**Backpack-style load-carrying AGV: product brief**

**Who and why**
- Small factories and warehouses move boxes and light racks by hand along fixed routes.
- They want a plain driverless carrier that takes the load on its flat top and follows magnetic tape on the floor.

**Work to do**
- Payload 100 kg, placed near the middle of the top. It may be set down hard: design for 1.5 times its weight.
- A rack's foot, with up to half the payload, may land anywhere on the top.
- Top speed 40 m/min, one way along the tape.
- 8 hours of mixed duty on a charge: runs laden and empty, with stops at stations.
- Turns round in a 1.3 m aisle.

**Limits**
- At most 800 mm long, 500 mm wide and 400 mm high.
- At most 80 kg without load.

**Site**
- Dry, indoor, level concrete, with joints and dips of up to 2 mm.
- Marked routes, shared with people on foot.

**Safety and handling**
- Stops for an obstacle in its path, and on contact at the nose.
- An emergency stop within easy reach.
- A broken signal wire must lead to slow travel or a stop.
- A stopped vehicle can be pushed aside by one person.
- One person changes the battery without tools and without unloading the top.

**Business**
- 200 vehicles a year.
- Middle price class: cost matters, but downtime matters as much.
- Wearing parts must be replaceable on site.

**Our shop and suppliers**
- A general machinery maker with sheet-metal, machining, welding, painting and assembly shops. Outside firms supply castings, forgings, plastic and rubber mouldings, springs, gears, extrusions and electronics.

**Design reasoning**

**What the brief means in numbers**

- Rolling mass: 100 kg payload plus an allowance of 70 kg for the vehicle, 170 kg.
- Push needed: 3 % rolling drag is 50 N, and 0.35 m/s² takes 60 N, so 110 N.
- Hard set-down: 1.5 × 981 = 1,472 N.
- Top speed: 40 m/min is 0.667 m/s.

**Design decisions**

1. **Two driven wheels at the rear, two casters in front.** The wheels steer by their difference in speed, so no steering axis is needed.
   - Driven wheels at mid-length would turn in a smaller circle. But they need casters at both ends, and they stand under the battery. A 150 mm wheel that rises 10 mm reaches 160 mm, while the battery bay's underside is at 129. The top would go up by at least 31 mm, to 391 of the 400 allowed.
   - With the axle 188 mm behind the middle, the farthest point of the bumper swings at a radius of 561 mm.

2. **A gearmotor for each wheel, back to back.**
   - A 150 mm wheel turns at 85 rpm at top speed. Through 30:1 the motor runs at 2,550 rpm, of 3,000.
   - Torque is 0.32 × 30 × 0.85 = 8.2 N m a wheel, or 218 N at the floor from both, against 110 N needed.
   - Gearbox, motor and brake are 122 mm long, which leaves 12 mm between the two brakes.
   - The wheel's middle lies 68 mm outboard of the gearbox's face. I don't hang it on the gearbox: the axle has two 6004 bearings, 26 mm apart, in an aluminium housing.
   - If the hard load lands over one wheel, that wheel carries 1,472 + 184 = 1,656 N. At 30 mm from the outer bearing this bends the 20 mm axle with 63 MPa, and loads that bearing with about 3.6 kN, below its static rating of about 5 kN.

3. **Each driven wheel on a sprung arm.** Four wheels on a rigid frame rock, and a dip takes the grip off one driven wheel.
   - The arm is 8 mm plate, 100 mm from pivot to axle. The spring stands 170 mm from the pivot.
   - At 13.6 N/mm the spring gives 13.6 × 1.7² = 39 N/mm at the wheel. A centred payload puts 233 N more on each wheel, so the tail sinks 6 mm there.
   - The preload of 75 N just carries the empty tail. Each wheel can drop 2.5 mm and rise 10 between rubber buffers.

4. **The battery lies across the middle and comes out at the side.** Access from the top would mean unloading first.
   - Two sealed 12 V, 22 Ah lead-acid blocks suit the price class. Lithium would be lighter, but costs more and needs its own management electronics.
   - The tray travels 260 mm, which brings the blocks wholly outside the wall. Release levers on the bought slides let the tray off for a charged one.
   - A drawer connector mates as the tray shuts. Rubber stops take the slam, and connector, slides and latch bolt each have 5 mm of overtravel.

5. **A welded frame carries the load, and a thin shell covers it.** A load-bearing casting needs tooling that 200 a year won't repay.
   - Posts and rails are 20 × 20 × 2 steel tube. Half the hard load at mid-span of a side rail bends its drilled section with about 83 MPa.
   - The shell is one band of 1.5 mm steel with a welded rim. It lifts off whole.

6. **A thick aluminium lid, with the rim flush round it.** Eight millimetres gives room to sink the screw heads and the handle, so boxes slide across.
   - With 1,472 N along its middle, over 306 mm between the rails, the lid sees 24 MPa.
   - A rack's foot can also land on the 2 mm rim, so eight ledges and eight bearers on the rails stand under it.

7. **The nose slows first, then gives.**
   - Three ultrasonic sensors look ahead, and two more watch the front corners. Fast travel needs a live 24 V signal, given only while the three bow sensors report 700 mm clear. Without it the vehicle creeps at 0.2 m/s.
   - The brakes give 0.5 × 30 = 15 N m a wheel, or 400 N at the floor and 2.35 m/s² while the tyres grip. From creep that is 8.5 mm, plus 15 for about 75 ms of relay and brake delay: some 23 mm. Laden, the tyres may slide first, which adds a few millimetres and is to be tested.
   - A contact strip closes within the first 4 mm, and the foam behind it gives 30. With the 23 mm stop that leaves 3, which a laden slide can use up. So the foam must get deeper, or the creep slower, before release. The sensors' faces lie 32 mm behind the bumper's nose, so they aren't hit.

8. **Power at the rear, signals in front.**
   - Drivers, safety relay, contactor and all fuses but the battery's own sit on the rear plate, the controller board on the front one. The cables between them run under the battery bay, and are tied to its walls.
   - Motor and brake leads leave the arm in a free bend, which takes up its movement.
   - The guide sensor hangs on an aluminium bridge, with at least 40 mm to the steel floor around it.
   - A hold-to-run button in the rear wall opens the brakes after 2 s, so that a stopped vehicle can be pushed.

**How the pieces are made, at 200 a year**

- Laser-cut and bent steel: base plate, battery bay, tray, brackets, end stop. No tools to pay for, and bends replace welds.
- Sawn tube: posts and rails. The lid's screw seats are drilled in a jig after welding, so weld shrinkage doesn't move them.
- Rolled sheet: the shell wall, with one closing weld in the flat rear wall.
- Milled: lid, light diffusers, and the faces that guide the arms.
- Turned: axles, bearing housings, pivot parts, spring posts.
- Moulded: only the rubber bumper cover, because its hollow section can't be cut from sheet.
- Coating: powder on frame, shell and tray after welding; zinc on most small steel parts.
- Bought: gearmotors, brakes, wheels, casters, slides, latch, connector, sensors, switches, drivers, relays.

**Assembly**

1. Weld and coat the frame, shell, tray, drive plates and arms.
2. Build each drive on the bench: plate, arm, gearmotor, spring, wheel.
3. Bolt on the casters, then lift each drive up into the frame on four M6 screws.
4. Fit floor sensors, slides, end stop and bumper.
5. Fit the two wired electrics plates, the rear one from behind and the front one from above.
6. Lower the fitted shell, screw it down from below and plug it in.
7. Slide in the tray, fit latch and batteries, test every stop, close the lid.

**Service**

- A drive drops out again by its four screws and its plugs, for a new tyre, motor or brake.
- All the shell's plugs are reached with the lid off.

**Check against the brief**

- Payload 100 kg, centred: met. Each caster carries about 42 kg, of 170.
- Hard set-down: met by calculation for lid, rails, axles and casters with the load in the middle. Arms, drive plates and caster seats are to be tested.
- Rack's foot anywhere: met by estimate, and to be tested. I estimate up to 135 MPa in the rim at a corner under 490 N. Set down hard, that becomes about 200 MPa, which could dent soft sheet steel. So the rim is cut from S355, which yields at 355 MPa.
- Speed: met, 40 m/min.
- 8 hours: to be tested. With 85 % of 528 Wh usable, the mean draw may be 56 W. The design figure of 60 W would give 7.5 hours. I expect 40 to 50 W in mixed duty, but only about 6 hours laden without a stop. The scanner asked for below comes on top. Larger blocks don't fit the tray, so a shortfall would call for lithium ones of the same size, at a higher price.
- Aisle of 1.3 m: met, the swept circle is 1.12 m.
- Size: met, 712 × 453 × 360 mm over switches and handle.
- Mass: met by calculation. The design figure is 60 kg, and a tally of the assemblies gives about 68. The 12 kg left to the limit must also hold the parts still missing from the model. The scales must settle it.
- Dips of 2 mm: met, 2.5 empty and more when laden.
- Obstacles and contact: partly missed. From full speed a stop takes about 150 mm with full grip, far more than the bumper gives. Someone who steps in from the side, nearer than about 320 mm, can be hit too fast. There is no safety scanner, so one must go into the nose, with a field that covers the full-speed stop and both sides. It adds cost.
- Emergency stop: met, with a 40 mm button at each end, 309 mm above the floor. With the front one alone, one would have to stoop and reach round the vehicle from behind. The rear one stands 32 mm proud of the wall, since the 68 mm between isolator and antenna don't take a well of 73.
- Broken wire: met for the speed and enable signals. An open core means slow, or stop. Not shown for the data lines of guide sensor and drivers: the board's program must stop the vehicle when their messages fail. A break in the marker sensor's lead looks like a floor without markers, so that sensor needs an output that is on between them.
- Pushing aside: partly missed, and to be tested for force, since the gearboxes turn the motors. The brakes open only while the release button is held, and not with a stop button pressed, the isolator off or a dead battery. They need a hand release that works from outside without current; room for its levers must be found.
- Battery change: met for tools and load: none are needed, and the load stays in place. One person lifts about 17 kg, tray and runners included. Doing it safely on an empty vehicle waits for the prop described below.
- Parts replaceable on site: met for drives, casters and battery. With the shell off, the bumper's cover, foam and strip come away by twelve screws.
- Middle price: not costed. Suppliers' prices and shop hours have to be added up before release. The bumper's mould is the main tooling.

**Weak spots**

- A full payload right over one caster puts about 115 kg on it, and a hard set-down 15 + 150 = 165 kg. That would overload a caster for 100 kg, so these are rated for 170. Only 5 kg remain, and scanner and skids will add weight in front: the sum must be redone with them, and a stronger caster chosen if it fails. Over the driven wheels a full payload sinks the tail onto the buffers. Loads belong near the middle.
- By estimate, 150 kg on a front corner tips the empty vehicle, so a hard set-down there has no margin. A skid under each front corner, just clear of the floor, must catch it. It can't hang on the base plate: 1,472 N, 186 mm from the middle, would twist the 140 mm of 5 mm plate between the casters with about 235 MPa in shear, and S235 gives at about 135. How the skid reaches the frame's posts, past the swinging casters, has to be worked out.
- By estimate, 160 to 190 N on the handle of the drawn tray also tips it. A prop must drop from the tray's front to the floor as it is drawn. How it folds into the 16 mm between the slides, and clears the sill as the tray goes in, has to be worked out.

To the buyer: the model that follows is still without the scanner, the brakes' hand release, the skids and the prop. All of them hold up the vehicle's release, and so do the bumper's scant stroke and the marker sensor's output.

design.py (build123d, millimetres) builds the pieces and their assembly, and ends with product, the parts list, where each made piece names the folder of its shop programs. Its other words: bodies: what moves as one, the first standing still; joins: how the copies of a body hold; joints: a tree, each at 0 in the pose drawn; stops: copies that meet at the end of a range; couples: gears, screws, belts and cables; rolls: how it runs on the floor; springs: their two ends; cables: drawn only; order: each copy with the way it comes from, and how far; show: about six seconds of the product at work; along: threaded on before the wire is fixed; carries: the load of its use; yearly: how many are made in a year; spec: the ratings, loads, sizes and flows of such a product; drives: what moves each axis; tools: tool points with their payload; tolerances: datums, sizes and fits that matter, by piece. Part 1 of 4:

FILE: design.py
"""Backpack-style load carrying AGV: 100 kg on the lid, magnetic tape guidance, differential drive.

It drives toward -x. Sizes named _U are measured outward from the centre plane, to either side.
"""

from itertools import accumulate
from math import asin, atan2, cos, degrees, hypot, radians, sin, sqrt, tan

from build123d import *


LENGTH, WIDTH, HEIGHT = 680, 450, 360
PAYLOAD = 100
SIDE = WIDTH / 2
LEFT, RIGHT = -1, 1
SIDES = (LEFT, RIGHT)
ON = (Align.CENTER, Align.CENTER, Align.MIN)
UNDER = (Align.CENTER, Align.CENTER, Align.MAX)
CLEARANCE = {3: 3.4, 4: 4.5, 5: 5.5, 6: 6.6, 8: 9, 10: 11}
PITCH = {3: 0.5, 4: 0.7, 5: 0.8, 6: 1, 8: 1.25, 10: 1.5}
EDGE_BREAK = 0.3  # on the cut edges that a hand meets, where the piece is too long for the tumbler

# Shell
END_X = 317
SKIRT_Z = 22
WALL_T, RIM_T = 1.5, 2
BOW_R, NOSE_R, TAIL_R = 900, 90, 80
ROLL_FLAT = 2  # a flat between the bow and each corner
BOW_X = BOW_R - END_X
NOSE_Y = SIDE - NOSE_R
NOSE_X = BOW_X - sqrt((BOW_R - NOSE_R) ** 2 + ROLL_FLAT ** 2 - NOSE_Y ** 2)
TAIL_X, TAIL_Y = END_X - TAIL_R, SIDE - TAIL_R
HATCH_W, HATCH_H, SILL_Z, HATCH_GAP, HATCH_R = 172, 216, 133, 1.5, 2
HATCH_Z = SILL_Z + HATCH_H / 2
BRACKET_X, BRACKET_Z, BRACKET_W, TAB_LEG, TAB_PLAY = 112, 129, 25, 6, 0.15
BRACKET_L, BRACKET_LEG, BRACKET_WAIST, TAB_L = 51, 14, 18, 6
FOOT_W, FOOT_L, FOOT_H, FOOT_HOLE, FOOT_X, FOOT_Y = 30, 27, 25, 17, -116, 75

# Controls and sensors in the shell; angles are taken from straight ahead
STOP_Z, WELL_D, WELL_DEPTH, WELL_BEND = 309, 70, 24, 4
STOP_HEAD_D, STOP_HEAD_H, STOP_PROUD, STOP_STROKE = 40, 18, 5.5, 4
GAUGE_Z, GAUGE_W, GAUGE_H, GAUGE_PROUD, GAUGE_DEPTH = 243, 61, 33, 2.5, 18
GAUGE_CUT, GAUGE_FACE, GAUGE_WINDOW, GAUGE_SUNK = (58.6, 29.6), (56, 28, 0.6), (44, 12), 1
POWER_Z, BUTTON_Z, CORNER_ANGLE = 198, 311, 53
BUTTON_THREAD, BUTTON_HOLE, BUTTON_D, BUTTON_PROUD, BUTTON_DEPTH = 22, 22.3, 25, 2, 28  # IEC 60947-5-1 panel hole
BUTTON_NUT_AF, BUTTON_NUT_H, RING_D, CAP_D = 25, 3, 21, 18
SENSOR_Z, SENSOR_Y = 98, 100
SENSOR_ANGLE = degrees(asin(SENSOR_Y / BOW_R))
SENSOR_THREAD, SENSOR_HOLE, SENSOR_PROUD, SENSOR_DEPTH, LENS_H = 18, 18.5, 14, 29, 4.5  # M18 x 1
SENSOR_NUT_AF, SENSOR_NUT_H = 24, 6
LIGHT_Z, LIGHT_W, LIGHT_L = 216, 8, 100
DIFFUSER_W, DIFFUSER_L, DIFFUSER_T, TONGUE_H, TONGUE_PLAY = 16, 134, 6, 2.4, 0.2
STUD_PITCH, STUD_L, STUD_FLANGE, LIGHT_HOLE = 120, 15, 4.5, 3.7
REAR_Z, ISOLATOR_Y, CHARGE_Y, RELEASE_Y, ANTENNA_Y, ANTENNA_THREAD = 300, 0, 60, 110, -110, 10  # rear wall
REAR_STOP_Y = -54  # at the height of the front one
ISOLATOR, ISOLATOR_PROUD = (40, 40, 44), 3.5
RELEASE_COLLAR, RELEASE_SUNK = 3.5, 2
CHARGE_D, CHARGE_PROUD, CHARGE_DEPTH, CHARGE_CAP_T = 30, 2, 30, 1.5

# Lid and handles
LID_L, LID_W, LID_T, LID_R, LID_GAP = 524, 349, 8, 10, 0.8
LID_Z = HEIGHT - LID_T
LID_SCREW_X, RAIL_U, LID_BORE_D, LID_BORE_H = 250, 163, 14, 5
LID_SCREWS = [(x, side * RAIL_U) for side in SIDES for x in (-LID_SCREW_X, 0, LID_SCREW_X)]
HANDLE_W, HANDLE_H, HANDLE_T, HANDLE_R, HANDLE_Z = 112, 72, 3, 5, 266
HANDLE_HOLES = [(x, y) for x in (-50, 50) for y in (-29, 29)]
HANDLE_CUT = (95, 54, 6)
HANDLE_POCKET, HANDLE_SUNK = (116, 76, 6.5), 4.5
BAIL_W, BAIL_H, BAIL_T, BAIL_ARM, BAIL_LUG, BAIL_SWING = 88, 47, 10, 6.5, 10.5, 97
BAIL_AXIS = (0, (BAIL_H - BAIL_T) / 2, HANDLE_T - BAIL_T / 2)
DISH_DEPTH = BAIL_T + 4 - HANDLE_T

# The hatch's handle is a slam latch: its bolt stands up through a keeper on the frame, and lifting the bail draws it down
LATCH_CASE, LATCH_CASE_TOP = (30, 64, 15), 322
BOLT, BOLT_TOP, BOLT_BEVEL, BOLT_STROKE, BOLT_IN = (16, 44, 10), 336, 9, 10, 13
KEEPER_W, KEEPER_T, KEEPER_BAR, KEEPER_PLAY, KEEPER_WINDOW = 40, 3, 5, 1, (22, 14)
KEEPER_Y = BOLT_IN - KEEPER_PLAY - SIDE

# Bumper
BUMPER_OUT = LENGTH - 2 * END_X
BUMPER_Z, BUMPER_TOP, BUMPER_END_X, BUMPER_GAP = 24, 50, -214, 0.3
BUMPER_R, BUMPER_LOW_R, BUMPER_TAPER = 5, 3, 6
# The contact strip lies right behind the cover's nose, and the foam behind the strip, 43 deep. The strip closes at 25 N, within the first 4 of the stroke;
# a laden stop from the creep speed of 0.2 m/s takes 23 more. The foam gives 30, and the sensors' faces lie 32 behind the nose.
SKIN, STRIP_T, STRIP_H, STRIP_BEND, STRIP_END_X, FOAM_T, FOAM_SLIT = 3, 6, 11, 50, -262, 15, 5
CARRIER_T, CARRIER_IN, CARRIER_END_X, CARRIER_BOLT_IN, LEAD_WAY = 12, 40, -226, 31, (32, 12)
BEAD_T, BEAD_IN, CLAMP_IN, CLAMP_SCREW_IN, CLAMP_SPACER = 5, 4, 24, 15, (5.3, 10, 4)
BOW_SCREW_ANGLES, CORNER_SCREW_ANGLES = (2.2, 6.6), (28, 62)

# Frame
BASE_T, PLATE_T, SHEET_T = 5, 4, 2
BASE_TOP, BASE_IN = 34, 6
BASE_Z, CARRIER_TOP = BASE_TOP - BASE_T, BASE_TOP + CARRIER_T
TUBE, TUBE_WALL, TUBE_R = 20, 2, 3
RAIL_Z = LID_Z - TUBE
MID_X, REAR_X, RAIL_FRONT_X = 108, 290, -264
CROSS_RAILS_X = (-LID_SCREW_X, 258)  # the rear one lies under the gap round the lid
POSTS = [(x, side * RAIL_U) for side in SIDES for x in (-MID_X, MID_X, REAR_X)]
POST_L = RAIL_Z - BASE_TOP
SIDE_RAIL_L = REAR_X + TUBE / 2 - RAIL_FRONT_X
CROSS_RAIL_L = 2 * RAIL_U - TUBE
VENT_D = 6.6
RIVET_NUT_D, RIVET_NUT_HEAD, RIVET_NUT_L = 9, 10, 14
CLEAT_W, CLEAT_L, CLEAT_HOLE = 15, 37, 27.5
SHELF_Z = 164
# Ledges and bearers on the rails carry the rim. Each leaves a way for the brackets, feet and switches of the shell, which is lowered past them.
RIM_Z = HEIGHT - RIM_T
LEDGE_L, LEDGE_REACH, LEDGE_H, LEDGE_T, LEDGE_X, LEDGE_Y = 100, 16, 16, 3, 188, 80
BEARER_REACH, BEARER_H, BEARER_TIP, BEARER_NOTCH, BEARERS_X = 46, 24, 8, (5, 8), (-84, -28, 28, 84)

# Casters
CASTER_X, CASTER_U, CASTER_H, CASTER_D, CASTER_W, CASTER_CROWN, TRAIL = -200, 140, 100, 75, 30, 25, 30
CASTER_PLATE = (70, 95, 4)
CASTER_HOLES = [(x, y) for x in (-22.5, 22.5) for y in (-37.5, 37.5)]
CASTER_OPENING = CASTER_D + 2 * TRAIL + 5
SEAT_NOSE, SEAT_W = 38, 104
SEAT_TOP = CASTER_H + BASE_T
FRONT_POST_L = RAIL_Z - SEAT_TOP
CLEATS = [(x, side) for side in SIDES for x in (CASTER_X, -MID_X, MID_X, REAR_X)]
CLEAT_U = RAIL_U - TUBE / 2 - CLEAT_HOLE

# Drive wheels
AXLE_X, WHEEL_D, WHEEL_W, WHEEL_U = 188, 150, 40, 176
AXLE_Z = WHEEL_D / 2
TYRE_T, HUB_L = 12, 30
RATIO, MOTOR_NM, EFFICIENCY, TOP_SPEED = 30, 0.32, 0.85, 40000 / 60

# Drive units
ARM_U, ARM_T, ARM_L, ARM_NOSE, TAIL_H, TAIL_RAMP = 128, 8, 100, 22, 20, 10
ARM_MID = ARM_U + ARM_T / 2
PIVOT_X = AXLE_X - ARM_L
GEARBOX, GEARBOX_L, GEAR_OFFSET, GEARBOX_PCD, GEARBOX_PILOT = 90, 56, 18, 104, 3  # 90 mm gearhead flange
GEARBOX_HOLES = [(x * GEARBOX_PCD / sqrt(8), GEAR_OFFSET + y * GEARBOX_PCD / sqrt(8)) for x in (-1, 1) for y in (-1, 1)]
MOTOR_D, MOTOR_L, MOTOR_FLANGE, BRAKE_D, BRAKE_L = 82, 42, 6, 70, 24
MOTOR_U = ARM_U - GEARBOX_L
BRAKE_HOLES = [(30 * cos(radians(a)), 30 * sin(radians(a))) for a in (90, 210, 330)]
SHAFT_D, SHAFT_FLAT = 10, 4
BEARING_ID, BEARING_OD, BEARING_W = 20, 42, 12  # 6004-2RS
JOURNAL_D, SEAT_D = BEARING_ID + 0.01, BEARING_OD  # k6 under the turning ring; the standing ring slides into H7
HOUSING_D, HOUSING_L, SPIGOT_D, SPIGOT_L, HOUSING_BORE, HOUSING_PCD = 72, 36, 47, 7, 36, 59
HOUSING_HOLES = [(x * HOUSING_PCD / sqrt(8), y * HOUSING_PCD / sqrt(8)) for x in (-1, 1) for y in (-1, 1)]
HOUSING_CBORE_D, HOUSING_CBORE_H = 9.5, 13
SPIGOT_LEAD = 0.5  # at both mouths of the arm's bore; it clears the radius at the spigot's root
HOUSING_U = ARM_U + ARM_T
# The spacer between the inner rings is longer than the housing's land between the outer rings, so neither the press nor the circlip loads the balls.
HOUSING_LAND, END_PLAY, SPACER_D, SPACER_BORE, SPACER_BREAK = 14, 0.2, 25, 20.2, 0.3
SPACER_L = HOUSING_LAND + END_PLAY
OUTER_BEARING_U = HOUSING_U + HOUSING_L - BEARING_W
INNER_BEARING_U = OUTER_BEARING_U - SPACER_L - BEARING_W
AXLE_IN_U, AXLE_OUT_U, COLLAR_D, SLIP = 98, WHEEL_U + HUB_L - 1, 26, 0.03
COLLAR_U = OUTER_BEARING_U + BEARING_W
CIRCLIP_D, CIRCLIP_T, CIRCLIP_GROOVE, CIRCLIP_PLAY = 19, 1.2, 1.3, 0.1  # DIN 471
CIRCLIP_U = INNER_BEARING_U - CIRCLIP_PLAY - CIRCLIP_GROOVE
KEY_W, KEY_L, KEY_DEPTH, KEY_U = 6, 22, 3.5, (114, 190)  # DIN 6885 A
AXLE_THREAD_L, AXLE_DRILL_L, END_WASHER_T = 18, 23, 3
BOSS_D, BOSS_L, BOSS_U, BOSS_PLAY = 26, 68, 71, 0.3
PIN_D, PIN_PLAY, PIN_HEAD_D, PIN_HEAD_H, PIN_TIP = 12, 0.05, 18, 3, 4
CLIP_D, CLIP_T, CLIP_GROOVE = 10, 1.2, 1.3  # DIN 6799
BUSH_D, BUSH_L, BUSH_FLANGE_D, BUSH_FLANGE_T, BUSH_PRESS = 16, 16, 22, 2, 0.04
CLEVIS_L, CLEVIS_T, CLEVIS_PLAY, CLEVIS_STOCK, CLEVIS_FACE, CLEVIS_LEAD = 32, 6, 0.3, 0.8, 30, 1
CLEVIS_GAP = BOSS_L + 2 * (BUSH_FLANGE_T + CLEVIS_PLAY)
CLEVIS_W = CLEVIS_GAP + 2 * (CLEVIS_T - 2 * CLEVIS_STOCK)
CLEVIS_U = BOSS_U + BOSS_L / 2
PIN_GRIP = CLEVIS_W + 0.5

# Suspension. Unladen, the springs alone carry the tail: each wheel can drop 2.5 and rise 10, and the rated load takes 6.
SPRING_X, SPRING_D, SPRING_WIRE, SPRING_COILS, SPRING_FITTED, SPRING_FREE = 258, 32, 3.6, 5.5, 60, 65.5
PAD_L, PAD_W, PAD_SLOT, PAD_POCKET_D, PAD_POCKET_H = 38, 37, (17, 14), 33, 1.5
SPRING_U, SPRING_Z = HOUSING_U + PAD_W / 2, AXLE_Z + ARM_T / 2 - PAD_POCKET_H
ARM_TAIL = SPRING_X + PAD_L / 2 - AXLE_X
BUFFER_D, BUFFER_H, BUFFER_STRETCH, DROOP_GAP, BUMP_GAP = 20, 12, 0.4, 4.5, 18
ARM_DROOP, ARM_BUMP = (round(degrees(atan2(gap, SPRING_X + BUFFER_D / 2 - PIVOT_X)), 1) for gap in (-DROOP_GAP, BUMP_GAP))
LOW_BUFFER_Z, HIGH_BUFFER_Z, CAP_Z = AXLE_Z - ARM_T / 2 - DROOP_GAP - BUFFER_H, SPRING_Z + BUMP_GAP, SPRING_Z + SPRING_FITTED
SPRING_CAP_D, SPRING_CAP_T, SPRING_SPIGOT_D, SPRING_SPIGOT_L = 36, 5, 22, CAP_Z - HIGH_BUFFER_Z - BUFFER_H
STEM_D, STEM_PILOT, STEM_PLAY, STEM_THREAD_L, STEM_DRILL_L = 12, 6, 0.2, 14, 18
STEM_SHOULDER, STEM_TOP = LOW_BUFFER_Z - BASE_Z, CAP_Z - SPRING_SPIGOT_L + STEM_PILOT - BASE_Z

# Each drive stands on a plate of its own, and goes straight up between the base plate and the rear sill
BASE_END_X, BASE_FLANGE_H, BASE_FLANGE_U, BASE_RELIEF = 60, 25, 145, 14
DRIVE_OPENING_U, POST_LAND, WHEEL_ROOM = 151.5, 6, 4
REAR_SILL_X, REAR_SILL_U = REAR_X - TUBE / 2, 185
DRIVE_PLATE = [(22, 25), (60, 25), (140, 95), (305, 95), (305, RAIL_U + TUBE / 2), (22, RAIL_U + TUBE / 2)]
DRIVE_FRONT_HOLES, DRIVE_REAR_HOLES = [(35, 40), (35, 140)], [(294, 108), (294, 134)]

# Battery bay and tray
BAY_W = 2 * MID_X - TUBE
BAY_T, BAY_Z, BAY_H, BAY_FRONT, BAY_REAR, BAY_APRON = 3, 129, 37, -221, 212, 24
BAY_FLOOR = BAY_Z + BAY_T
SLIDE_W, SLIDE_L, SLIDE_H, SLIDE_X, SLIDE_Y, TRAY_TRAVEL = 76, 350, 19, 46, -218, 260
SLIDE_BACK, SLIDE_WALL_H, RUNNER_W, RUNNER_FOOT, RUNNER_Z, SLIDE_LUG = 2.5, 15, 45, (60, 6), 6.5, (8, 10)
SLIDE_HOLES, RUNNER_HOLES, RUNNER_THREAD_L = (20, 150, 290), (88, 208, 328), 9
TRAY_Z = BAY_FLOOR + SLIDE_H
TRAY_FLOOR = TRAY_Z + SHEET_T
TRAY_W, TRAY_H, TRAY_FRONT, TRAY_END = 164, 48, SHEET_T - SIDE, 146  # 160 inside, for two blocks of 77 +- 2
GUSSET_H, GUSSET_TOP, GUSSET_L = 146, 22, 110
# The rubber stops take a slammed tray: connector, slides and hatch leave it room to run past shut
RUBBER_STOP_D, RUBBER_STOP_TIP, RUBBER_STOP_H, RUBBER_STOP_X, RUBBER_STOP_Z, TRAY_OVERTRAVEL = 25, 21, 12, 64, 165, 5
END_STOP_T, END_STOP_W, END_STOP_H, END_STOP_FOOT = 5, 180, 67, 48
END_STOP_Y = TRAY_END + PLATE_T + RUBBER_STOP_H
END_STOP_HOLES = [(side * x, END_STOP_Y + 23) for side in SIDES for x in (60, 80)]
PLUG_Z, PLUG_PITCH, PLUG_FLANGE, PLUG_BODY, PLUG_L, PLUG_FLOAT = 176, 74, (86, 32, 4), (56, 20), 34, 2
PLUG_NOSE = (END_STOP_Y + END_STOP_T - TRAY_END - TRAY_OVERTRAVEL) / 2
PLUG_WINDOW = [size + 2 * PLUG_FLOAT + 1 for size in PLUG_BODY]
CONTACT_D, CONTACT_L, CONTACT_PITCH, GUIDE_PIN_D, GUIDE_PIN_L, GUIDE_PIN_TIP, GUIDE_PIN_PITCH = 6, 19, 14, 8, 30, 6, 40
PILOT_D, PILOT_L, PILOT_PITCH = 2.5, 11, 12
FUSE_BOX, FUSE_Y, FUSE_PITCH = (44, 24, 22), 80, 56
BATTERY, BATTERY_Y, MAT_T, MAT_HOLE = (77, 181, 167), -60, 3, 14
BATTERY_Z = TRAY_FLOOR + MAT_T
TERMINAL_X, TERMINAL_Y, TERMINAL_DROP = 28, 79, 6
STOP_BAR_L, STOP_BAR_H, STOP_BAR_GAP = 150, 15, BATTERY[1] + 8
STRAP_W, STRAP_T, STRAP_SLOT, BUCKLE, BUCKLE_Z = 38, 1.5, (42, 4), (46, 9, 32), 280

# Floor sensors
GUIDE_X, GUIDE_Z, GUIDE, MARKER, MARKER_Y, IRON_FREE = -40, 26, (24, 180, 30), (24, 44, 30), 118, 40
GUIDE_PITCH, MARKER_PITCH = 140, 24
GUIDE_OPENING = (GUIDE[0] + 2 * IRON_FREE, 2 * (MARKER_Y + IRON_FREE) + MARKER[1])
FLOOR_BRACKET_T, FLOOR_BRACKET_H, FLOOR_BRACKET_FOOT, FLOOR_BRACKET_L, FLOOR_BRACKET_WEB, FLOOR_BRACKET_RELIEF = 3, 42, 36, 422, 320, 10
FLOOR_BRACKET_X = GUIDE_X + GUIDE[0] / 2
FLOOR_BRACKET_HOLES = [(23, side * 199) for side in SIDES]
FLOOR_SLOT_Z, FLOOR_SLOT_L = 22, 14
FLOOR_SLOTS = [-GUIDE_PITCH / 2, GUIDE_PITCH / 2, MARKER_Y - MARKER_PITCH / 2, MARKER_Y + MARKER_PITCH / 2]

# Electrics
SHELF_TOP = SHELF_Z + SHEET_T
POWER_PLATE_X, SHELF_W, POWER_NOTCHES = (100, 298), 296, [(127, 164), (286, 200)]
TRIM_L, TRIM_DEPTH, TRIM_WALL = 150, 7, 1.5
DRIVER, DRIVER_X, DRIVER_U, DRIVER_PITCH = (48, 64, 30), 256, 46, 76
DRIVER_HOLES = [(DRIVER_X, side * DRIVER_U + y * DRIVER_PITCH / 2) for side in SIDES for y in (-1, 1)]
DIN_X, DIN_L, DIN_W, DIN_H, DIN_PITCH = 180, 246, 35, 7.5, 150  # EN 60715 top-hat rail; every terminal on it lies under the lid
DIN_TOP = SHELF_TOP + DIN_H
# name: (width, depth, height), from left to right
MODULES = {"converter": (35, 90, 55), "guard": (17.5, 80, 60), "relay": (22.5, 99, 110), "contactor": (45, 78, 86), "timer": (6.2, 88, 76),
           "control fuse": (17.5, 80, 60), "charge fuse": (17.5, 80, 60), "main fuse": (17.5, 80, 60), "terminals": (44, 70, 44)}
MODULES_L = sum(size[0] for size in MODULES.values())
MODULE_Y = {name: end - (size[0] + MODULES_L) / 2 for (name, size), end in zip(MODULES.items(), accumulate(size[0] for size in MODULES.values()))}
END_BRACKET = (9.5, 50, 30)
REAR_PLUG_AT = (DIN_X, 134)
CONTROL_PLATE_X, CONTROL_NOTCH = (-238, -100), (-124, 170)
CONTROL_HOLES, POWER_HOLES = ([(x, side * CLEAT_U) for x, side in CLEATS if k * x > 0] for k in (-1, 1))
BOARD_X, BOARD_W, BOARD_L, BOARD_T, STANDOFF_L, STANDOFF_D = -182, 96, 172, 1.6, 10, 4.2
BOARD_HOLES = [(x, y) for x in (-43, 43) for y in (-81, 81)] + [(-22, 0), (22, 0)]
BOARD_Z = SHELF_Z + STANDOFF_L
FRONT_ROW, REAR_ROW = -41, 41
BOARD_PLUGS = {"left light": (FRONT_ROW, -68), "start": (FRONT_ROW, -54), **{f"obstacle {n}": (FRONT_ROW, 18 * (n - 3)) for n in range(1, 6)},
               "right light": (FRONT_ROW, 68), "buzzer": (REAR_ROW, -66), "radio": (REAR_ROW, -50), "drives": (REAR_ROW, -28),
               "guide": (REAR_ROW, -6), "marker": (REAR_ROW, 14), "safety": (REAR_ROW, 38), "supply": (REAR_ROW, 62)}
PANEL_PLUG, PANEL_PLUG_AT, PANEL_PLUG_PITCH = (76, 16, 22), (-182, 101), 88
MODEM, MODEM_AT, MODEM_PITCH = (40, 40, 18), (-152, -112), 52
BUZZER_AT = (-219, -108)
LIGHT_PLUG_Y = -49
UNDER_BAY_Z, UNDER_BAY_Y = 108, {"trunk": 72, "supply": 54, "bumper": 36, "drives": -28, "safety": -50, "antenna": -72}
TIES = [*[(k, y) for k in (-1, 1) for y in UNDER_BAY_Y.values()], *[(-1, BOARD_PLUGS[name][1]) for name in ("guide", "marker")]]


def sag(half_width, radius):
    """How far a flat part of that half width stands off the inside of a rolled wall."""
    return radius - WALL_T - sqrt((radius - WALL_T) ** 2 - half_width ** 2)


def facing(origin, normal):
    """An upright plane whose z is the given level normal and whose y points up."""
    return Plane(origin, x_dir=Vector(0, 0, 1).cross(Vector(normal)), z_dir=normal)


def on_bow(angle, z):
    normal = Vector(-cos(radians(angle)), sin(radians(angle)), 0)
    return facing(Vector(BOW_X, 0, z) + normal * BOW_R, normal)


def on_corner(side, z, angle=CORNER_ANGLE):
    normal = Vector(-cos(radians(angle)), side * sin(radians(angle)), 0)
    return facing(Vector(NOSE_X, side * NOSE_Y, z) + normal * NOSE_R, normal)


def on_side(side, x, z, u=SIDE):
    return facing((x, side * u, z), (0, side, 0))


def on_rear(y, z):
    return facing((END_X, y, z), (1, 0, 0))


def on_axle(side, u):
    return Location(on_side(side, AXLE_X, AXLE_Z, u))


def on_pivot(side, u):
    return Location(on_side(side, PIVOT_X, AXLE_Z, u))


SENSOR_SPOTS = [(on_corner(LEFT, SENSOR_Z), NOSE_R), *[(on_bow(k * SENSOR_ANGLE, SENSOR_Z), BOW_R) for k in (-1, 0, 1)], (on_corner(RIGHT, SENSOR_Z), NOSE_R)]
BOW_SCREW_SPOTS = [on_bow(side * angle, 0) for side in SIDES for angle in BOW_SCREW_ANGLES]
CARRIER_BOLTS = [tuple(spot.offset(-CARRIER_BOLT_IN).origin)[:2] for spot in BOW_SCREW_SPOTS]
CLAMP_SCREWS = [tuple(spot.offset(-CLAMP_SCREW_IN).origin)[:2] for spot in BOW_SCREW_SPOTS + [on_corner(side, 0, angle) for side in SIDES for angle in CORNER_SCREW_ANGLES]]
CASTER_OPENINGS = [(CASTER_X, side * CASTER_U) for side in SIDES]
LEDGE_SPOTS = [*[on_side(side, k * LEDGE_X, RIM_Z, RAIL_U + TUBE / 2) for side in SIDES for k in (-1, 1)],
               *[facing((x + k * TUBE / 2, side * LEDGE_Y, RIM_Z), (k, 0, 0)) for k, x in zip((-1, 1), CROSS_RAILS_X) for side in SIDES]]
BEARER_SPOTS = [on_side(side, x, RIM_Z, RAIL_U + TUBE / 2) for side in SIDES for x in BEARERS_X]
FOOT_SPOTS = [*[on_side(side, FOOT_X, BASE_TOP).offset(-WALL_T) for side in SIDES], *[on_rear(side * FOOT_Y, BASE_TOP).offset(-WALL_T) for side in SIDES]]
FOOT_SCREWS = [tuple(spot.offset(-FOOT_HOLE).origin)[:2] for spot in FOOT_SPOTS]
WELL_FLOOR = WALL_T + sag(WELL_D / 2 + WALL_T, BOW_R) + WELL_DEPTH
DIFFUSER_IN = WALL_T + sag(DIFFUSER_W / 2, NOSE_R) + DIFFUSER_T - TONGUE_H


def bow_angle(nose_y=NOSE_Y):
    """Half the angle of the bow, when the centres of its corners lie nose_y to each side."""
    return degrees(asin(nose_y / hypot(BOW_R - NOSE_R, ROLL_FLAT)) - atan2(ROLL_FLAT, BOW_R - NOSE_R))


def plan(out=0.0, narrower=0.0):
    """The body's outline from above, moved outward by out, and drawn in at each side by narrower."""
    a, side, tail_y = radians(bow_angle(NOSE_Y - narrower)), SIDE + out - narrower, TAIL_Y - narrower
    nose_x = BOW_X - (BOW_R - NOSE_R) * cos(a) + ROLL_FLAT * sin(a)
    bow_end = Vector(BOW_X - (BOW_R + out) * cos(a), (BOW_R + out) * sin(a))
    corner_start = bow_end + Vector(sin(a), cos(a)) * ROLL_FLAT
    with BuildSketch() as outline:
        with BuildLine():
            ThreePointArc((bow_end.X, -bow_end.Y), (-END_X - out, 0), bow_end)
            Line((END_X + out, -tail_y), (END_X + out, tail_y))
            for s in SIDES:
                Line((bow_end.X, s * bow_end.Y), (corner_start.X, s * corner_start.Y))
                RadiusArc((corner_start.X, s * corner_start.Y), (nose_x, s * side), s * (NOSE_R + out))
                Line((nose_x, s * side), (TAIL_X, s * side))
                RadiusArc((TAIL_X, s * side), (END_X + out, s * tail_y), s * (TAIL_R + out))
        make_face()
    face = outline.face()
    return face if face.normal_at().Z > 0 else -face


def crescent(outer, inner, half_width, end_x):
    """The band round the nose between two outlines, cut off at the sides and at end_x."""
    with BuildSketch() as band:
        add(outer)
        add(inner, mode=Mode.SUBTRACT)
        with Locations((end_x, 0)):
            Rectangle(LENGTH, 2 * half_width, align=(Align.MAX, Align.CENTER), mode=Mode.INTERSECT)
    return band.sketch


def bent(points, t, r):
    """The section of a bent sheet: points follow one face, and the thickness t lies to their left. r: inside radius."""
    line = [Vector(p) for p in points]
    ways = [(b - a).normalized() for a, b in zip(line, line[1:])]
    lefts = [Vector(-w.Y, w.X) for w in ways]
    other = [p + (a + b) * (t / (1 + a.dot(b))) for p, a, b in zip(line, [lefts[0], *lefts], [*lefts, lefts[-1]])]
    with BuildSketch() as section:
        Polygon(*line, *other[::-1], align=None)
        for k in range(1, len(line) - 1):
            outside, inside = (line[k], other[k]) if ways[k - 1].cross(ways[k]).Z > 0 else (other[k], line[k])
            fillet(section.vertices().sort_by_distance(inside)[0], r)
            fillet(section.vertices().sort_by_distance(outside)[0], r + t)
    return section.sketch


def bracket_section(leg, grow=0.0):
    top, back = grow, -BRACKET_W / 2 - grow
    return bent([(BRACKET_W / 2 + grow, top), (back, top), (back, -leg - grow)], SHEET_T + 2 * grow, SHEET_T - grow)


def turned(points):
    """The half section of a round piece, from (radius, z) points, ready to revolve."""
    with BuildSketch(Plane.XZ) as section:
        Polygon(*points, align=None)
    return section.sketch


def hexagon(across_flats, turn=0):
    with BuildSketch() as section:
        RegularPolygon(across_flats / 2, 6, major_radius=False, rotation=turn)
    return section.sketch


def underside_edges(part):
    """The edges round a plate's underside and round its large openings, without the screw holes."""
    face = part.faces().filter_by(Axis.Z).sort_by(Axis.Z)[0]
    return ShapeList(edge for wire in face.wires() if wire.bounding_box().size.X > CLEARANCE[10] for edge in wire.edges())


# ---------------------------------------------------------------- shell, lid and bumper

def make_shell_wall():
    """The skirt's edge and the openings that no bezel covers are dressed."""
    with BuildPart() as wall:
        with BuildSketch(Plane.XY.offset(SKIRT_Z)):
            add(plan())
            add(plan(-WALL_T), mode=Mode.SUBTRACT)
        extrude(amount=RIM_Z - SKIRT_Z)
        with Locations((BUMPER_END_X, 0, BUMPER_TOP + BUMPER_GAP)):
            Box(LENGTH, 2 * WIDTH, HEIGHT, align=(Align.MAX, Align.CENTER, Align.MAX), mode=Mode.SUBTRACT)
        with BuildSketch(on_side(LEFT, 0, HATCH_Z)):
            RectangleRounded(HATCH_W, HATCH_H, HATCH_R)
        with BuildSketch(on_bow(0, STOP_Z)):
            Circle(WELL_D / 2)
        with BuildSketch(*[on_corner(s, LIGHT_Z) for s in SIDES]):  # the right corner mirrors the left
            SlotOverall(LIGHT_L, LIGHT_W, rotation=90)
        extrude(amount=4 * WALL_T, both=True, mode=Mode.SUBTRACT)
        outline = plan().outer_wire()
        mouths = [e for face in wall.faces() for wire in face.inner_wires() for e in wire.edges() if outline.distance_to(((e @ 0.5).X, (e @ 0.5).Y, 0)) < 0.01]
        skirt = [e for face in wall.faces().filter_by(Axis.Z).sort_by(Axis.Z)[:2] for e in face.edges() if e.length > (WALL_T + ROLL_FLAT) / 2]
        chamfer(mouths + skirt, EDGE_BREAK)
        with BuildSketch(*[Plane.XZ.shift_origin((x, 0, BRACKET_Z)).offset(u) for x in (-BRACKET_X, BRACKET_X) for u in (SIDE, 2 * WALL_T - SIDE)]):
            add(bracket_section(TAB_LEG, TAB_PLAY))
        with BuildSketch(on_bow(0, GAUGE_Z)):
            Rectangle(*GAUGE_CUT)
        with BuildSketch(on_bow(0, POWER_Z), on_rear(REAR_STOP_Y, STOP_Z), *[on_corner(s, BUTTON_Z) for s in SIDES], *[on_rear(y, REAR_Z) for y in (ISOLATOR_Y, CHARGE_Y, RELEASE_Y)]):
            Circle(BUTTON_HOLE / 2)
        with BuildSketch(on_rear(ANTENNA_Y, REAR_Z)):
            Circle(CLEARANCE[ANTENNA_THREAD] / 2)
        with BuildSketch(*[spot for spot, _ in SENSOR_SPOTS]):
            Circle(SENSOR_HOLE / 2)
        extrude(amount=4 * WALL_T, both=True, mode=Mode.SUBTRACT)
    return wall.part


def rim_blank():
    with BuildPart() as blank:
        with BuildSketch():
            add(plan())
            RectangleRounded(LID_L + 2 * LID_GAP, LID_W + 2 * LID_GAP, LID_R + LID_GAP, mode=Mode.SUBTRACT)
        extrude(amount=RIM_T)
    return blank.part


def make_rim():
    with BuildPart() as rim:
        add(rim_blank())
        chamfer(rim.edges().group_by(Axis.Z)[-1], EDGE_BREAK)
    return rim.part


def make_stop_well():
    outside = WELL_D / 2 + WALL_T
    with BuildPart() as well:
        with BuildSketch(Plane.XZ):
            add(bent([(BUTTON_HOLE / 2, -WALL_T), (outside, -WALL_T), (outside, WELL_DEPTH)], WALL_T, WELL_BEND))
        revolve(axis=Axis.Z)
    return well.part


def make_left_shell_bracket():
    """Its tab goes through the side wall, and is welded and ground flush. Its other end stands 1 off a post, and backs the wall against a push."""
    with BuildPart() as bracket:
        with BuildSketch(Plane.XZ):
            add(bracket_section(BRACKET_LEG))
        extrude(amount=-BRACKET_L)
        with Locations((0, 0, -TAB_LEG)):  # the shoulder that lies on the wall
            Box(2 * BRACKET_W, 2 * WALL_T, BRACKET_LEG, align=UNDER, mode=Mode.SUBTRACT)
        with Locations((BRACKET_WAIST - BRACKET_W / 2, TAB_L)):  # room for the drive wheel
            Box(BRACKET_W, BRACKET_L, 3 * SHEET_T, align=(Align.MIN, Align.MIN, Align.CENTER), mode=Mode.SUBTRACT)
    return bracket.part


def make_right_shell_bracket():
    with BuildPart() as bracket:
        add(make_left_shell_bracket())
        mirror(about=Plane.XZ, mode=Mode.REPLACE)
    return bracket.part


def make_shell_foot():
    with BuildPart() as foot:
        with BuildSketch(Plane.XZ):
            add(bent([(-FOOT_L, 0), (0, 0), (0, FOOT_H)], SHEET_T, SHEET_T))
        extrude(amount=FOOT_W / 2, both=True)
        with Locations((-FOOT_HOLE, 0)):
            Hole(CLINCH[5][0] / 2)
    return foot.part


def lid_blank():
    with BuildPart() as blank:
        with BuildSketch():
            RectangleRounded(LID_L, LID_W, LID_R)
            RectangleRounded(*HANDLE_CUT, rotation=90, mode=Mode.SUBTRACT)
        extrude(amount=LID_T)
    return blank.part


def make_lid():
    with BuildPart() as lid:
        add(lid_blank())
        with BuildSketch(Plane.XY.offset(LID_T)):
            RectangleRounded(*HANDLE_POCKET, rotation=90)
        extrude(amount=-HANDLE_SUNK, mode=Mode.SUBTRACT)
        with Locations(*[(y, x) for x, y in HANDLE_HOLES]):
            Hole(CLEARANCE[4] / 2)
        with Locations(*[(x, y, LID_T) for x, y in LID_SCREWS]):
            CounterBoreHole(CLEARANCE[6] / 2, LID_BORE_D / 2, LID_BORE_H)
        levels = lid.faces().filter_by(Axis.Z).sort_by(Axis.Z)
        chamfer(levels[-1].edges() + levels[0].outer_wire().edges(), EDGE_BREAK)
    return lid.part


def make_diffuser():
    with BuildPart() as diffuser:
        with BuildSketch():
            RectangleRounded(DIFFUSER_W, DIFFUSER_L, 3)
        extrude(amount=DIFFUSER_T - TONGUE_H)
        with BuildSketch():
            SlotOverall(LIGHT_L - 2 * TONGUE_PLAY, LIGHT_W - 2 * TONGUE_PLAY, rotation=90)
        extrude(amount=DIFFUSER_T)
        with GridLocations(0, STUD_PITCH, 1, 2):
            Hole(5 / 2)
    return diffuser.part


def lining(inset):
    """The bumper's outline from above, drawn in by inset. Its front corners are rounded to the contact strip's bend."""
    with BuildSketch() as outline:
        add(plan(BUMPER_OUT - inset, BUMPER_TAPER))
        with Locations((BUMPER_END_X, 0)):
            Rectangle(LENGTH, WIDTH - 2 * inset, align=(Align.MAX, Align.CENTER), mode=Mode.INTERSECT)
        fillet([v for v in outline.vertices() if v.X < STRIP_END_X and abs(v.Y) > SIDE - inset - 0.01], STRIP_BEND + SKIN + STRIP_T - inset)
    return outline.sketch


def nose_band(outer_in, inner_in):
    """The band between two depths inside the front wall, clear of the casters."""
    with BuildSketch() as band:
        add(crescent(plan(-outer_in), plan(-inner_in), SIDE, CARRIER_END_X))
        with Locations(*CASTER_OPENINGS):
            Circle(CASTER_OPENING / 2, mode=Mode.SUBTRACT)
    return band.sketch


def bumper_block():
    """The bumper's outside, before it is hollowed from behind. z = 0 is its underside."""
    front = plan(BUMPER_OUT, BUMPER_TAPER).outer_wire()
    with BuildPart() as block:
        extrude(crescent(plan(BUMPER_OUT, BUMPER_TAPER), plan(-CLAMP_IN), WIDTH, BUMPER_END_X - BUMPER_GAP), amount=BUMPER_TOP - BUMPER_Z, dir=(0, 0, 1))
        for level, radius in ((-1, BUMPER_R), (0, BUMPER_LOW_R)):
            edges = block.edges().group_by(Axis.Z)[level]
            fillet([e for e in edges if front.distance_to(((e @ 0.5).X, (e @ 0.5).Y, 0)) < 0.01], radius)
        Box(2 * LENGTH, WIDTH, HEIGHT, mode=Mode.INTERSECT)
        extrude(nose_band(BEAD_IN, CLAMP_IN), amount=CARRIER_TOP + BEAD_T - BUMPER_Z, dir=(0, 0, 1))
        with Locations(*CASTER_OPENINGS):
            Hole(CASTER_OPENING / 2)
    return block.part


def bumper_hollow():
    """The room for strip and foam; behind them it takes the base plate and the carrier."""
    with BuildPart() as hollow:
        extrude(Plane.XY.offset(BASE_Z - BUMPER_Z) * lining(SKIN), amount=BASE_T + CARRIER_T, dir=(0, 0, 1))
    return hollow.part


def make_bumper():
    """A sleeve of soft rubber, open to the rear. Roof and floor each end under a clamp; they stand clear of the foam, and bulge as it gives."""
    with BuildPart() as bumper:
        add(bumper_block())
        add(bumper_hollow(), mode=Mode.SUBTRACT)
        with Locations(*CLAMP_SCREWS):
            Hole(CLAMP_SPACER[1] / 2)
    return bumper.part


def make_bumper_foam():
    """It backs the contact strip, and gives while the vehicle stops. The left one is turned over; the strip's lead passes between the two."""
    with BuildPart() as foam:
        with BuildSketch():
            add(crescent(lining(SKIN + STRIP_T), plan(-BASE_IN), SIDE, STRIP_END_X))
            with Locations((0, FOAM_SLIT / 2)):
                Rectangle(2 * LENGTH, WIDTH, align=(Align.CENTER, Align.MIN), mode=Mode.INTERSECT)
        extrude(amount=FOAM_T / 2, both=True)
    return foam.part


def make_bumper_carrier():
    with BuildPart() as carrier:
        with BuildSketch():
            add(nose_band(BASE_IN, CARRIER_IN))
            with Locations((-END_X, 0)):  # the way for the contact strip's lead
                SlotOverall(2 * LEAD_WAY[0], LEAD_WAY[1], mode=Mode.SUBTRACT)
        extrude(amount=CARRIER_T, dir=(0, 0, 1))
        with Locations(*CARRIER_BOLTS):
            Hole(6 / 2)
        with Locations(*CLAMP_SCREWS):
            Hole(CLEARANCE[6] / 2)
    return carrier.part


def bumper_clamp_blank():
    with BuildPart() as blank:
        extrude(nose_band(BASE_IN, CLAMP_IN), amount=SHEET_T, dir=(0, 0, 1))
        with Locations(*CLAMP_SCREWS):
            Hole(CLINCH[5][0] / 2)
    return blank.part


def make_bumper_clamp():
    """One lies on the cover's roof and one under its floor, and squeezes it by a fifth, down to the spacers. The upper one takes the clinch nuts."""
    with BuildPart() as clamp:
        add(bumper_clamp_blank())
        chamfer([edge for face in clamp.faces().filter_by(Axis.Z) for edge in face.outer_wire().edges()], EDGE_BREAK)
    return clamp.part


# ---------------------------------------------------------------- frame

def both_sides(holes):
    return [(x, s * u) for s in SIDES for x, u in holes]


def base_plate_blank():
    """It ends ahead of the drives, in a flange that takes their tilting moment."""
    behind, root = (Align.MIN, Align.CENTER), BASE_END_X - BASE_RELIEF
    with BuildPart() as base:
        with BuildSketch() as outline:
            add(plan(-BASE_IN))
            with Locations((AXLE_X - WHEEL_D / 2 - WHEEL_ROOM, 0)):
                Rectangle(LENGTH, WIDTH, align=behind, mode=Mode.SUBTRACT)
            with Locations((MID_X, 0)):
                Rectangle(TUBE / 2 + POST_LAND, 2 * RAIL_U + TUBE, align=behind)
            with Locations((root, 0)):
                Rectangle(LENGTH, 2 * DRIVE_OPENING_U, align=behind, mode=Mode.SUBTRACT)
            fillet(outline.vertices().filter_by_position(Axis.X, root - 1, END_X), 2)
            with Locations(*CASTER_OPENINGS):
                Circle(CASTER_OPENING / 2, mode=Mode.SUBTRACT)
            with Locations((GUIDE_X, 0)):
                RectangleRounded(*GUIDE_OPENING, 20, mode=Mode.SUBTRACT)
        extrude(amount=BASE_T)
        with BuildSketch(Plane.XZ):
            add(bent([(root, 0), (BASE_END_X, 0), (BASE_END_X, BASE_FLANGE_H)], BASE_T, BASE_T))
        extrude(amount=BASE_FLANGE_U, both=True)
        with Locations(*[(x, y) for x, y in POSTS if x < REAR_X]):
            Hole(VENT_D / 2)
        with Locations(*CARRIER_BOLTS, *CLAMP_SCREWS, *FOOT_SCREWS[:2]):
            Hole(CLEARANCE[6] / 2)
        with Locations(*both_sides(DRIVE_FRONT_HOLES)):
            Hole(CLINCH[6][0] / 2)
        with Locations(*[(FLOOR_BRACKET_X + x, y) for x, y in FLOOR_BRACKET_HOLES]):
            Hole(5 / 2)
    return base.part


def make_base_plate():
    """Fingers go under it to lift the vehicle, as under the rear sill, so the lower edges are broken."""
    with BuildPart() as base:
        add(base_plate_blank())
        chamfer([e for e in underside_edges(base) if e.center().X < 0 or abs(e.center().Y) > DRIVE_OPENING_U], EDGE_BREAK)
    return base.part


def rear_sill_blank():
    with BuildPart() as sill:
        with BuildSketch():
            add(plan(-BASE_IN))
            with Locations((REAR_SILL_X, 0)):
                Rectangle(LENGTH, 2 * REAR_SILL_U, align=(Align.MIN, Align.CENTER), mode=Mode.INTERSECT)
        extrude(amount=BASE_T)
        with Locations(*both_sides([(REAR_X, RAIL_U)])):
            Hole(VENT_D / 2)
        with Locations(*FOOT_SCREWS[2:]):
            Hole(CLEARANCE[6] / 2)
        with Locations(*both_sides(DRIVE_REAR_HOLES)):
            Hole(CLINCH[6][0] / 2)
    return sill.part


def make_rear_sill():
    with BuildPart() as sill:
        add(rear_sill_blank())
        chamfer(underside_edges(sill), EDGE_BREAK)
    return sill.part


def tube_section():
    with BuildSketch() as section:
        RectangleRounded(TUBE, TUBE, TUBE_R)
        RectangleRounded(TUBE - 2 * TUBE_WALL, TUBE - 2 * TUBE_WALL, TUBE_R - TUBE_WALL, mode=Mode.SUBTRACT)
    return section.sketch


def make_post():
    with BuildPart() as post:
        extrude(tube_section(), amount=POST_L)
    return post.part


def make_front_post():
    with BuildPart() as post:
        extrude(tube_section(), amount=FRONT_POST_L)
    return post.part


def make_side_rail():
    with BuildPart() as rail:
        extrude(Plane.YZ.offset(RAIL_FRONT_X) * tube_section(), amount=SIDE_RAIL_L)
        with Locations((0, 0, TUBE / 2)), GridLocations(LID_SCREW_X, 0, 3, 1):
            CounterSinkHole(RIVET_NUT_D / 2, RIVET_NUT_HEAD / 2, TUBE / 2, 90)
    return rail.part


def make_cross_rail():
    with BuildPart() as rail:
        extrude(Plane.XZ * tube_section(), amount=CROSS_RAIL_L / 2, both=True)
        Hole(VENT_D / 2)
    return rail.part


def make_caster_seat():
    """The front post stands on it, and its leg lies against the middle post."""
    drop, leg = SEAT_TOP - BASE_TOP, -MID_X - TUBE / 2 - CASTER_X
    with BuildPart() as seat:
        with BuildSketch(Plane.XZ):
            add(bent([(leg, -drop), (leg, 0), (-SEAT_NOSE, 0)], BASE_T, BASE_T))
        extrude(amount=SEAT_W / 2, both=True)
        fillet(seat.edges().filter_by(Axis.Z).group_by(Axis.X)[0], 10)
        with Locations(*CASTER_HOLES):
            Hole(CLINCH[6][0] / 2)
        with GridLocations(0, 2 * (RAIL_U - CASTER_U), 1, 2):
            Hole(VENT_D / 2)
    return seat.part


def make_cleat():
    with BuildPart() as cleat:
        with BuildSketch() as outline:
            Rectangle(CLEAT_W, CLEAT_L, align=(Align.CENTER, Align.MIN))
            fillet(outline.vertices().group_by(Axis.Y)[-1], 3)
        extrude(amount=BASE_T)
        with Locations((0, CLEAT_HOLE)):
            Hole(5 / 2)
    return cleat.part


def make_rim_ledge():
    """z runs out from the rail's face, and the rim lies on y = 0. It carries the rim's inner edge, and the wall the outer."""
    with BuildPart() as ledge:
        with BuildSketch(Plane.YZ):
            add(bent([(0, LEDGE_REACH), (-LEDGE_H, LEDGE_REACH), (-LEDGE_H, 0)], LEDGE_T, LEDGE_T))
        extrude(amount=LEDGE_L / 2, both=True)
    return ledge.part


def make_rim_bearer():
    """z runs out from the rail's face, and the rim lies on y = 0. It reaches to the wall, which the hatch cuts away; its notch clears the lid."""
    notch, drop = BEARER_NOTCH
    with BuildPart() as bearer:
        with BuildSketch(Plane.YZ):
            Polygon((-BEARER_H, 0), (-drop, 0), (-drop, notch), (0, notch), (0, BEARER_REACH), (-BEARER_TIP, BEARER_REACH), align=None)
        extrude(amount=LEDGE_T / 2, both=True)
    return bearer.part


def make_latch_keeper():
    """It is lapped under the left side rail. y = 0 is the edge that the bolt catches behind."""
    with BuildPart() as keeper:
        with BuildSketch():
            with Locations((0, -KEEPER_BAR)):
                RectangleRounded(KEEPER_W, KEEPER_BAR - KEEPER_Y - RAIL_U, 3, align=(Align.CENTER, Align.MIN))
            RectangleRounded(*KEEPER_WINDOW, 1.5, align=(Align.CENTER, Align.MIN), mode=Mode.SUBTRACT)
        extrude(amount=KEEPER_T)
    return keeper.part


SLIDE_SCREWS, TRAY_SCREWS = ([(s * SLIDE_X, SLIDE_Y + y) for s in SIDES for y in holes] for holes in (SLIDE_HOLES, RUNNER_HOLES))

def make_battery_bay():
    """The apron stiffens the sill, which carries the drawn tray."""
    half, start = BAY_W / 2, BAY_FRONT + 3 * BAY_T
    with BuildPart() as bay:
        with BuildSketch(Plane.XZ.offset(-BAY_REAR)):
            add(bent([(-half, BAY_H), (-half, 0), (half, 0), (half, BAY_H)], BAY_T, BAY_T))
        extrude(amount=BAY_REAR - start, dir=(0, -1, 0))
        with BuildSketch(Plane.YZ):
            add(bent([(start, BAY_T), (BAY_FRONT, BAY_T), (BAY_FRONT, BAY_T - BAY_APRON)], BAY_T, BAY_T))
        extrude(amount=half - 3 * BAY_T, both=True)
        with Locations(*END_STOP_HOLES, *SLIDE_SCREWS):
            Hole(CLINCH[5][0] / 2)
    return bay.part


# ---------------------------------------------------------------- drive units

def make_drive_plate():
    """x and y are the vehicle's; the left one is turned over."""
    with BuildPart() as plate:
        with BuildSketch() as outline:
            Polygon(*DRIVE_PLATE, align=None)
            fillet(outline.vertices(), 6)
        extrude(amount=BASE_T / 2, both=True)
        with Locations(*DRIVE_FRONT_HOLES, *DRIVE_REAR_HOLES):
            Hole(CLEARANCE[6] / 2)
        with Locations((SPRING_X, SPRING_U)):
            Hole((STEM_D + BOSS_PLAY) / 2)
    return plate.part


def clevis_blank():
    """As bent. Its origin lies on the pin's axis."""
    drop, rise, half = AXLE_Z - BASE_Z, CLEVIS_L / 2, CLEVIS_W / 2 + CLEVIS_STOCK
    with BuildPart() as blank:
        with BuildSketch(Plane.YZ):
            add(bent([(-half, rise), (-half, -drop), (half, -drop), (half, rise)], CLEVIS_T, CLEVIS_T))
        extrude(amount=CLEVIS_L / 2, both=True)
        fillet(blank.edges().filter_by(Axis.Y).group_by(Axis.Z)[-1], 10)
    return blank.part


def make_clevis():
    """Both faces of each lug are milled after welding, so that the arm's side play and the clip's seat don't depend on the bends."""
    half, top = CLEVIS_GAP / 2, CLEVIS_L / 2
    with BuildPart() as clevis:
        add(clevis_blank())
        with BuildSketch(Plane.YZ):
            Polygon((0, top - CLEVIS_FACE), (half, top - CLEVIS_FACE), (half, top - CLEVIS_LEAD), (half + CLEVIS_LEAD, top), (0, top), align=None)
            with Locations((CLEVIS_W / 2, top)):
                Rectangle(CLEVIS_T, CLEVIS_FACE, align=(Align.MIN, Align.MAX))
            mirror(about=Plane.YZ)
        extrude(amount=CLEVIS_L, both=True, mode=Mode.SUBTRACT)
        with Locations(Plane.XZ):
            Hole(PIN_D / 2)
    return clevis.part


def make_spring_post():
    """z = 0 stands on the drive plate. Its shoulder and its top set the arm's stops and the spring's preload."""
    r, foot = STEM_D / 2, BUFFER_D / 2
    with BuildPart() as post:
        revolve(turned([(0, -BASE_T), (r, -BASE_T), (r, 0), (foot, 0), (foot, STEM_SHOULDER), (r, STEM_SHOULDER), (r, STEM_TOP), (0, STEM_TOP)]), Axis.Z)
        ends = post.edges().filter_by(GeomType.CIRCLE).group_by(Axis.Z)
        chamfer(ends[0] + ends[-1], 0.5)
        with Locations((0, 0, STEM_TOP)):
            Hole(6 / 2, STEM_THREAD_L)
            Hole(5 / 2, STEM_DRILL_L)
    return post.part


def make_arm_plate():
    """Its origin lies on the axle; x points to the rear and y up. The housing seats on one face of the left arm, and on the other of the right."""
    half, top, low = GEARBOX / 2 + 2, GEAR_OFFSET + GEARBOX / 2 + 2, -32
    nose = -ARM_L - ARM_NOSE
    with BuildPart() as plate:
        with BuildSketch() as outline:
            Polygon((nose, -ARM_NOSE + 2), (-half, low), (half, low), (ARM_TAIL, ARM_T / 2 - TAIL_H), (ARM_TAIL, ARM_T / 2),
                    (half + TAIL_RAMP, ARM_T / 2), (half, ARM_T / 2 + TAIL_RAMP), (half, top), (-half, top), (nose, ARM_NOSE - 8), align=None)
            fillet(outline.vertices().group_by(Axis.X)[0], 15)
            fillet(outline.vertices().filter_by_position(Axis.X, -half - 0.1, half + 0.1), 8)
        extrude(amount=ARM_T)
        Hole(SPIGOT_D / 2)
        chamfer(plate.edges().filter_by(GeomType.CIRCLE).sort_by(SortBy.RADIUS)[-2:], SPIGOT_LEAD)
        with Locations((-ARM_L, 0)):
            Hole((BOSS_D + BOSS_PLAY) / 2)
        with Locations(*GEARBOX_HOLES):
            Hole(8 / 2)
        with Locations(*HOUSING_HOLES):
            Hole(5 / 2)
    return plate.part


def make_spring_pad():
    """It is welded to the outer face of the arm plate's tail."""
    with BuildPart() as pad:
        with BuildSketch():
            RectangleRounded(PAD_L, PAD_W, 2)
            SlotOverall(*PAD_SLOT, mode=Mode.SUBTRACT)
        extrude(amount=ARM_T)
        with Locations((0, 0, ARM_T)):
            Hole(PAD_POCKET_D / 2, PAD_POCKET_H)
    return pad.part


def make_pivot_boss():
    with BuildPart() as boss:
        Cylinder(BOSS_D / 2, BOSS_L, align=ON)
        Hole(BUSH_D / 2)
        chamfer(boss.edges().filter_by(GeomType.CIRCLE), 0.5)
    return boss.part


def make_pivot_pin():
    r, end = (PIN_D - PIN_PLAY) / 2, PIN_GRIP + CLIP_GROOVE + PIN_TIP
    with BuildPart() as pin:
        revolve(turned([(0, -PIN_HEAD_H), (PIN_HEAD_D / 2, -PIN_HEAD_H), (PIN_HEAD_D / 2, 0), (r, 0), (r, PIN_GRIP - 0.4), (r - 0.4, PIN_GRIP), (CLIP_D / 2, PIN_GRIP),
                        (CLIP_D / 2, PIN_GRIP + CLIP_GROOVE), (r, PIN_GRIP + CLIP_GROOVE), (r, end), (0, end)]), Axis.Z)
        chamfer(pin.edges().group_by(Axis.Z)[-1], 1)
    return pin.part


def make_bearing_housing():
    """z = 0 is the face on the arm plate. The inner bore also takes the gearbox's pilot."""
    seat, spigot, outer = SEAT_D / 2, (SPIGOT_D - SLIP) / 2, HOUSING_L - BEARING_W
    inner = outer - HOUSING_LAND
    with BuildPart() as housing:
        revolve(turned([(seat, -SPIGOT_L), (spigot, -SPIGOT_L), (spigot, 0), (HOUSING_D / 2, 0), (HOUSING_D / 2, HOUSING_L), (seat, HOUSING_L),
                        (seat, outer), (HOUSING_BORE / 2, outer), (HOUSING_BORE / 2, inner), (seat, inner)]), Axis.Z)
        ends = housing.edges().filter_by(GeomType.CIRCLE).group_by(Axis.Z)
        chamfer(ends[0] + ends[-1], 0.5)
        with Locations(*[(x, y, HOUSING_L) for x, y in HOUSING_HOLES]):
            CounterBoreHole(CLEARANCE[5] / 2, HOUSING_CBORE_D / 2, HOUSING_CBORE_H)
    return housing.part


def make_axle():
    """z is the distance from the vehicle's centre plane."""
    journal, seat, groove = JOURNAL_D / 2, (BEARING_ID - SLIP) / 2, CIRCLIP_D / 2
    with BuildPart() as axle:
        revolve(turned([(0, AXLE_IN_U), (seat, AXLE_IN_U), (seat, CIRCLIP_U), (groove, CIRCLIP_U), (groove, CIRCLIP_U + CIRCLIP_GROOVE),
                        (journal, CIRCLIP_U + CIRCLIP_GROOVE), (journal, COLLAR_U), (COLLAR_D / 2, COLLAR_U), (COLLAR_D / 2, WHEEL_U),
                        (seat, WHEEL_U), (seat, AXLE_OUT_U), (0, AXLE_OUT_U)]), Axis.Z)
        ends = axle.edges().filter_by(GeomType.CIRCLE).group_by(Axis.Z)
        chamfer(ends[0] + ends[-1], 1)
        with BuildSketch(Plane.YZ.offset(BEARING_ID / 2 - KEY_DEPTH)):
            with Locations(*[(0, u) for u in KEY_U]):
                SlotOverall(KEY_L, KEY_W, rotation=90)
        extrude(amount=KEY_W, mode=Mode.SUBTRACT)
        with Locations((0, 0, AXLE_OUT_U)):
            Hole(8 / 2, AXLE_THREAD_L)
            Hole(6.8 / 2, AXLE_DRILL_L)
    return axle.part


def make_bearing_spacer():
    """The inboard bearing is pressed on by its inner ring, and stops on this."""
    with BuildPart() as spacer:
        Cylinder(SPACER_D / 2, SPACER_L, align=ON)
        Hole(SPACER_BORE / 2)
        chamfer(spacer.edges().filter_by(GeomType.CIRCLE), SPACER_BREAK)
    return spacer.part


def make_spring():
    """The coil's envelope, at its fitted length."""
    with BuildPart() as spring:
        Cylinder(SPRING_D / 2, SPRING_FITTED, align=ON)
        Hole(SPRING_D / 2 - SPRING_WIRE)
    return spring.part


def make_spring_cap():
    with BuildPart() as cap:
        Cylinder(SPRING_CAP_D / 2, SPRING_CAP_T, align=ON)
        Cylinder(SPRING_SPIGOT_D / 2, SPRING_SPIGOT_L, align=UNDER)
        chamfer(cap.edges().group_by(Axis.Z)[0], 1)
        with Locations(Location((0, 0, -SPRING_SPIGOT_L), (180, 0, 0))):
            CounterBoreHole(CLEARANCE[6] / 2, (STEM_D + STEM_PLAY) / 2, STEM_PILOT)
    return cap.part


# ---------------------------------------------------------------- battery tray

FUSE_SCREWS = [(0, FUSE_Y + k * FUSE_PITCH / 2) for k in (-1, 1)]


def make_tray():
    half = TRAY_W / 2
    with BuildPart() as tray:
        with BuildSketch(Plane.XZ.offset(-TRAY_END)):
            add(bent([(-half, GUSSET_H), (-half, 0), (half, 0), (half, GUSSET_H)], SHEET_T, SHEET_T))
        extrude(amount=TRAY_END - TRAY_FRONT, dir=(0, -1, 0))
        with BuildSketch(Plane.YZ):
            Polygon((TRAY_FRONT + GUSSET_TOP, GUSSET_H), (TRAY_FRONT + GUSSET_L, TRAY_H), (TRAY_END, TRAY_H), (TRAY_END, GUSSET_H), align=None)
        extrude(amount=TRAY_W, both=True, mode=Mode.SUBTRACT)
        with BuildSketch():
            with Locations((0, BATTERY_Y)), GridLocations(0, BATTERY[1] + STRAP_T, 1, 2):
                SlotOverall(*STRAP_SLOT)
        extrude(amount=SHEET_T, mode=Mode.SUBTRACT)
        with Locations(*TRAY_SCREWS):
            Hole(CLEARANCE[6] / 2)
        with Locations(*FUSE_SCREWS):
            Hole(CLINCH[4][0] / 2)
    return tray.part
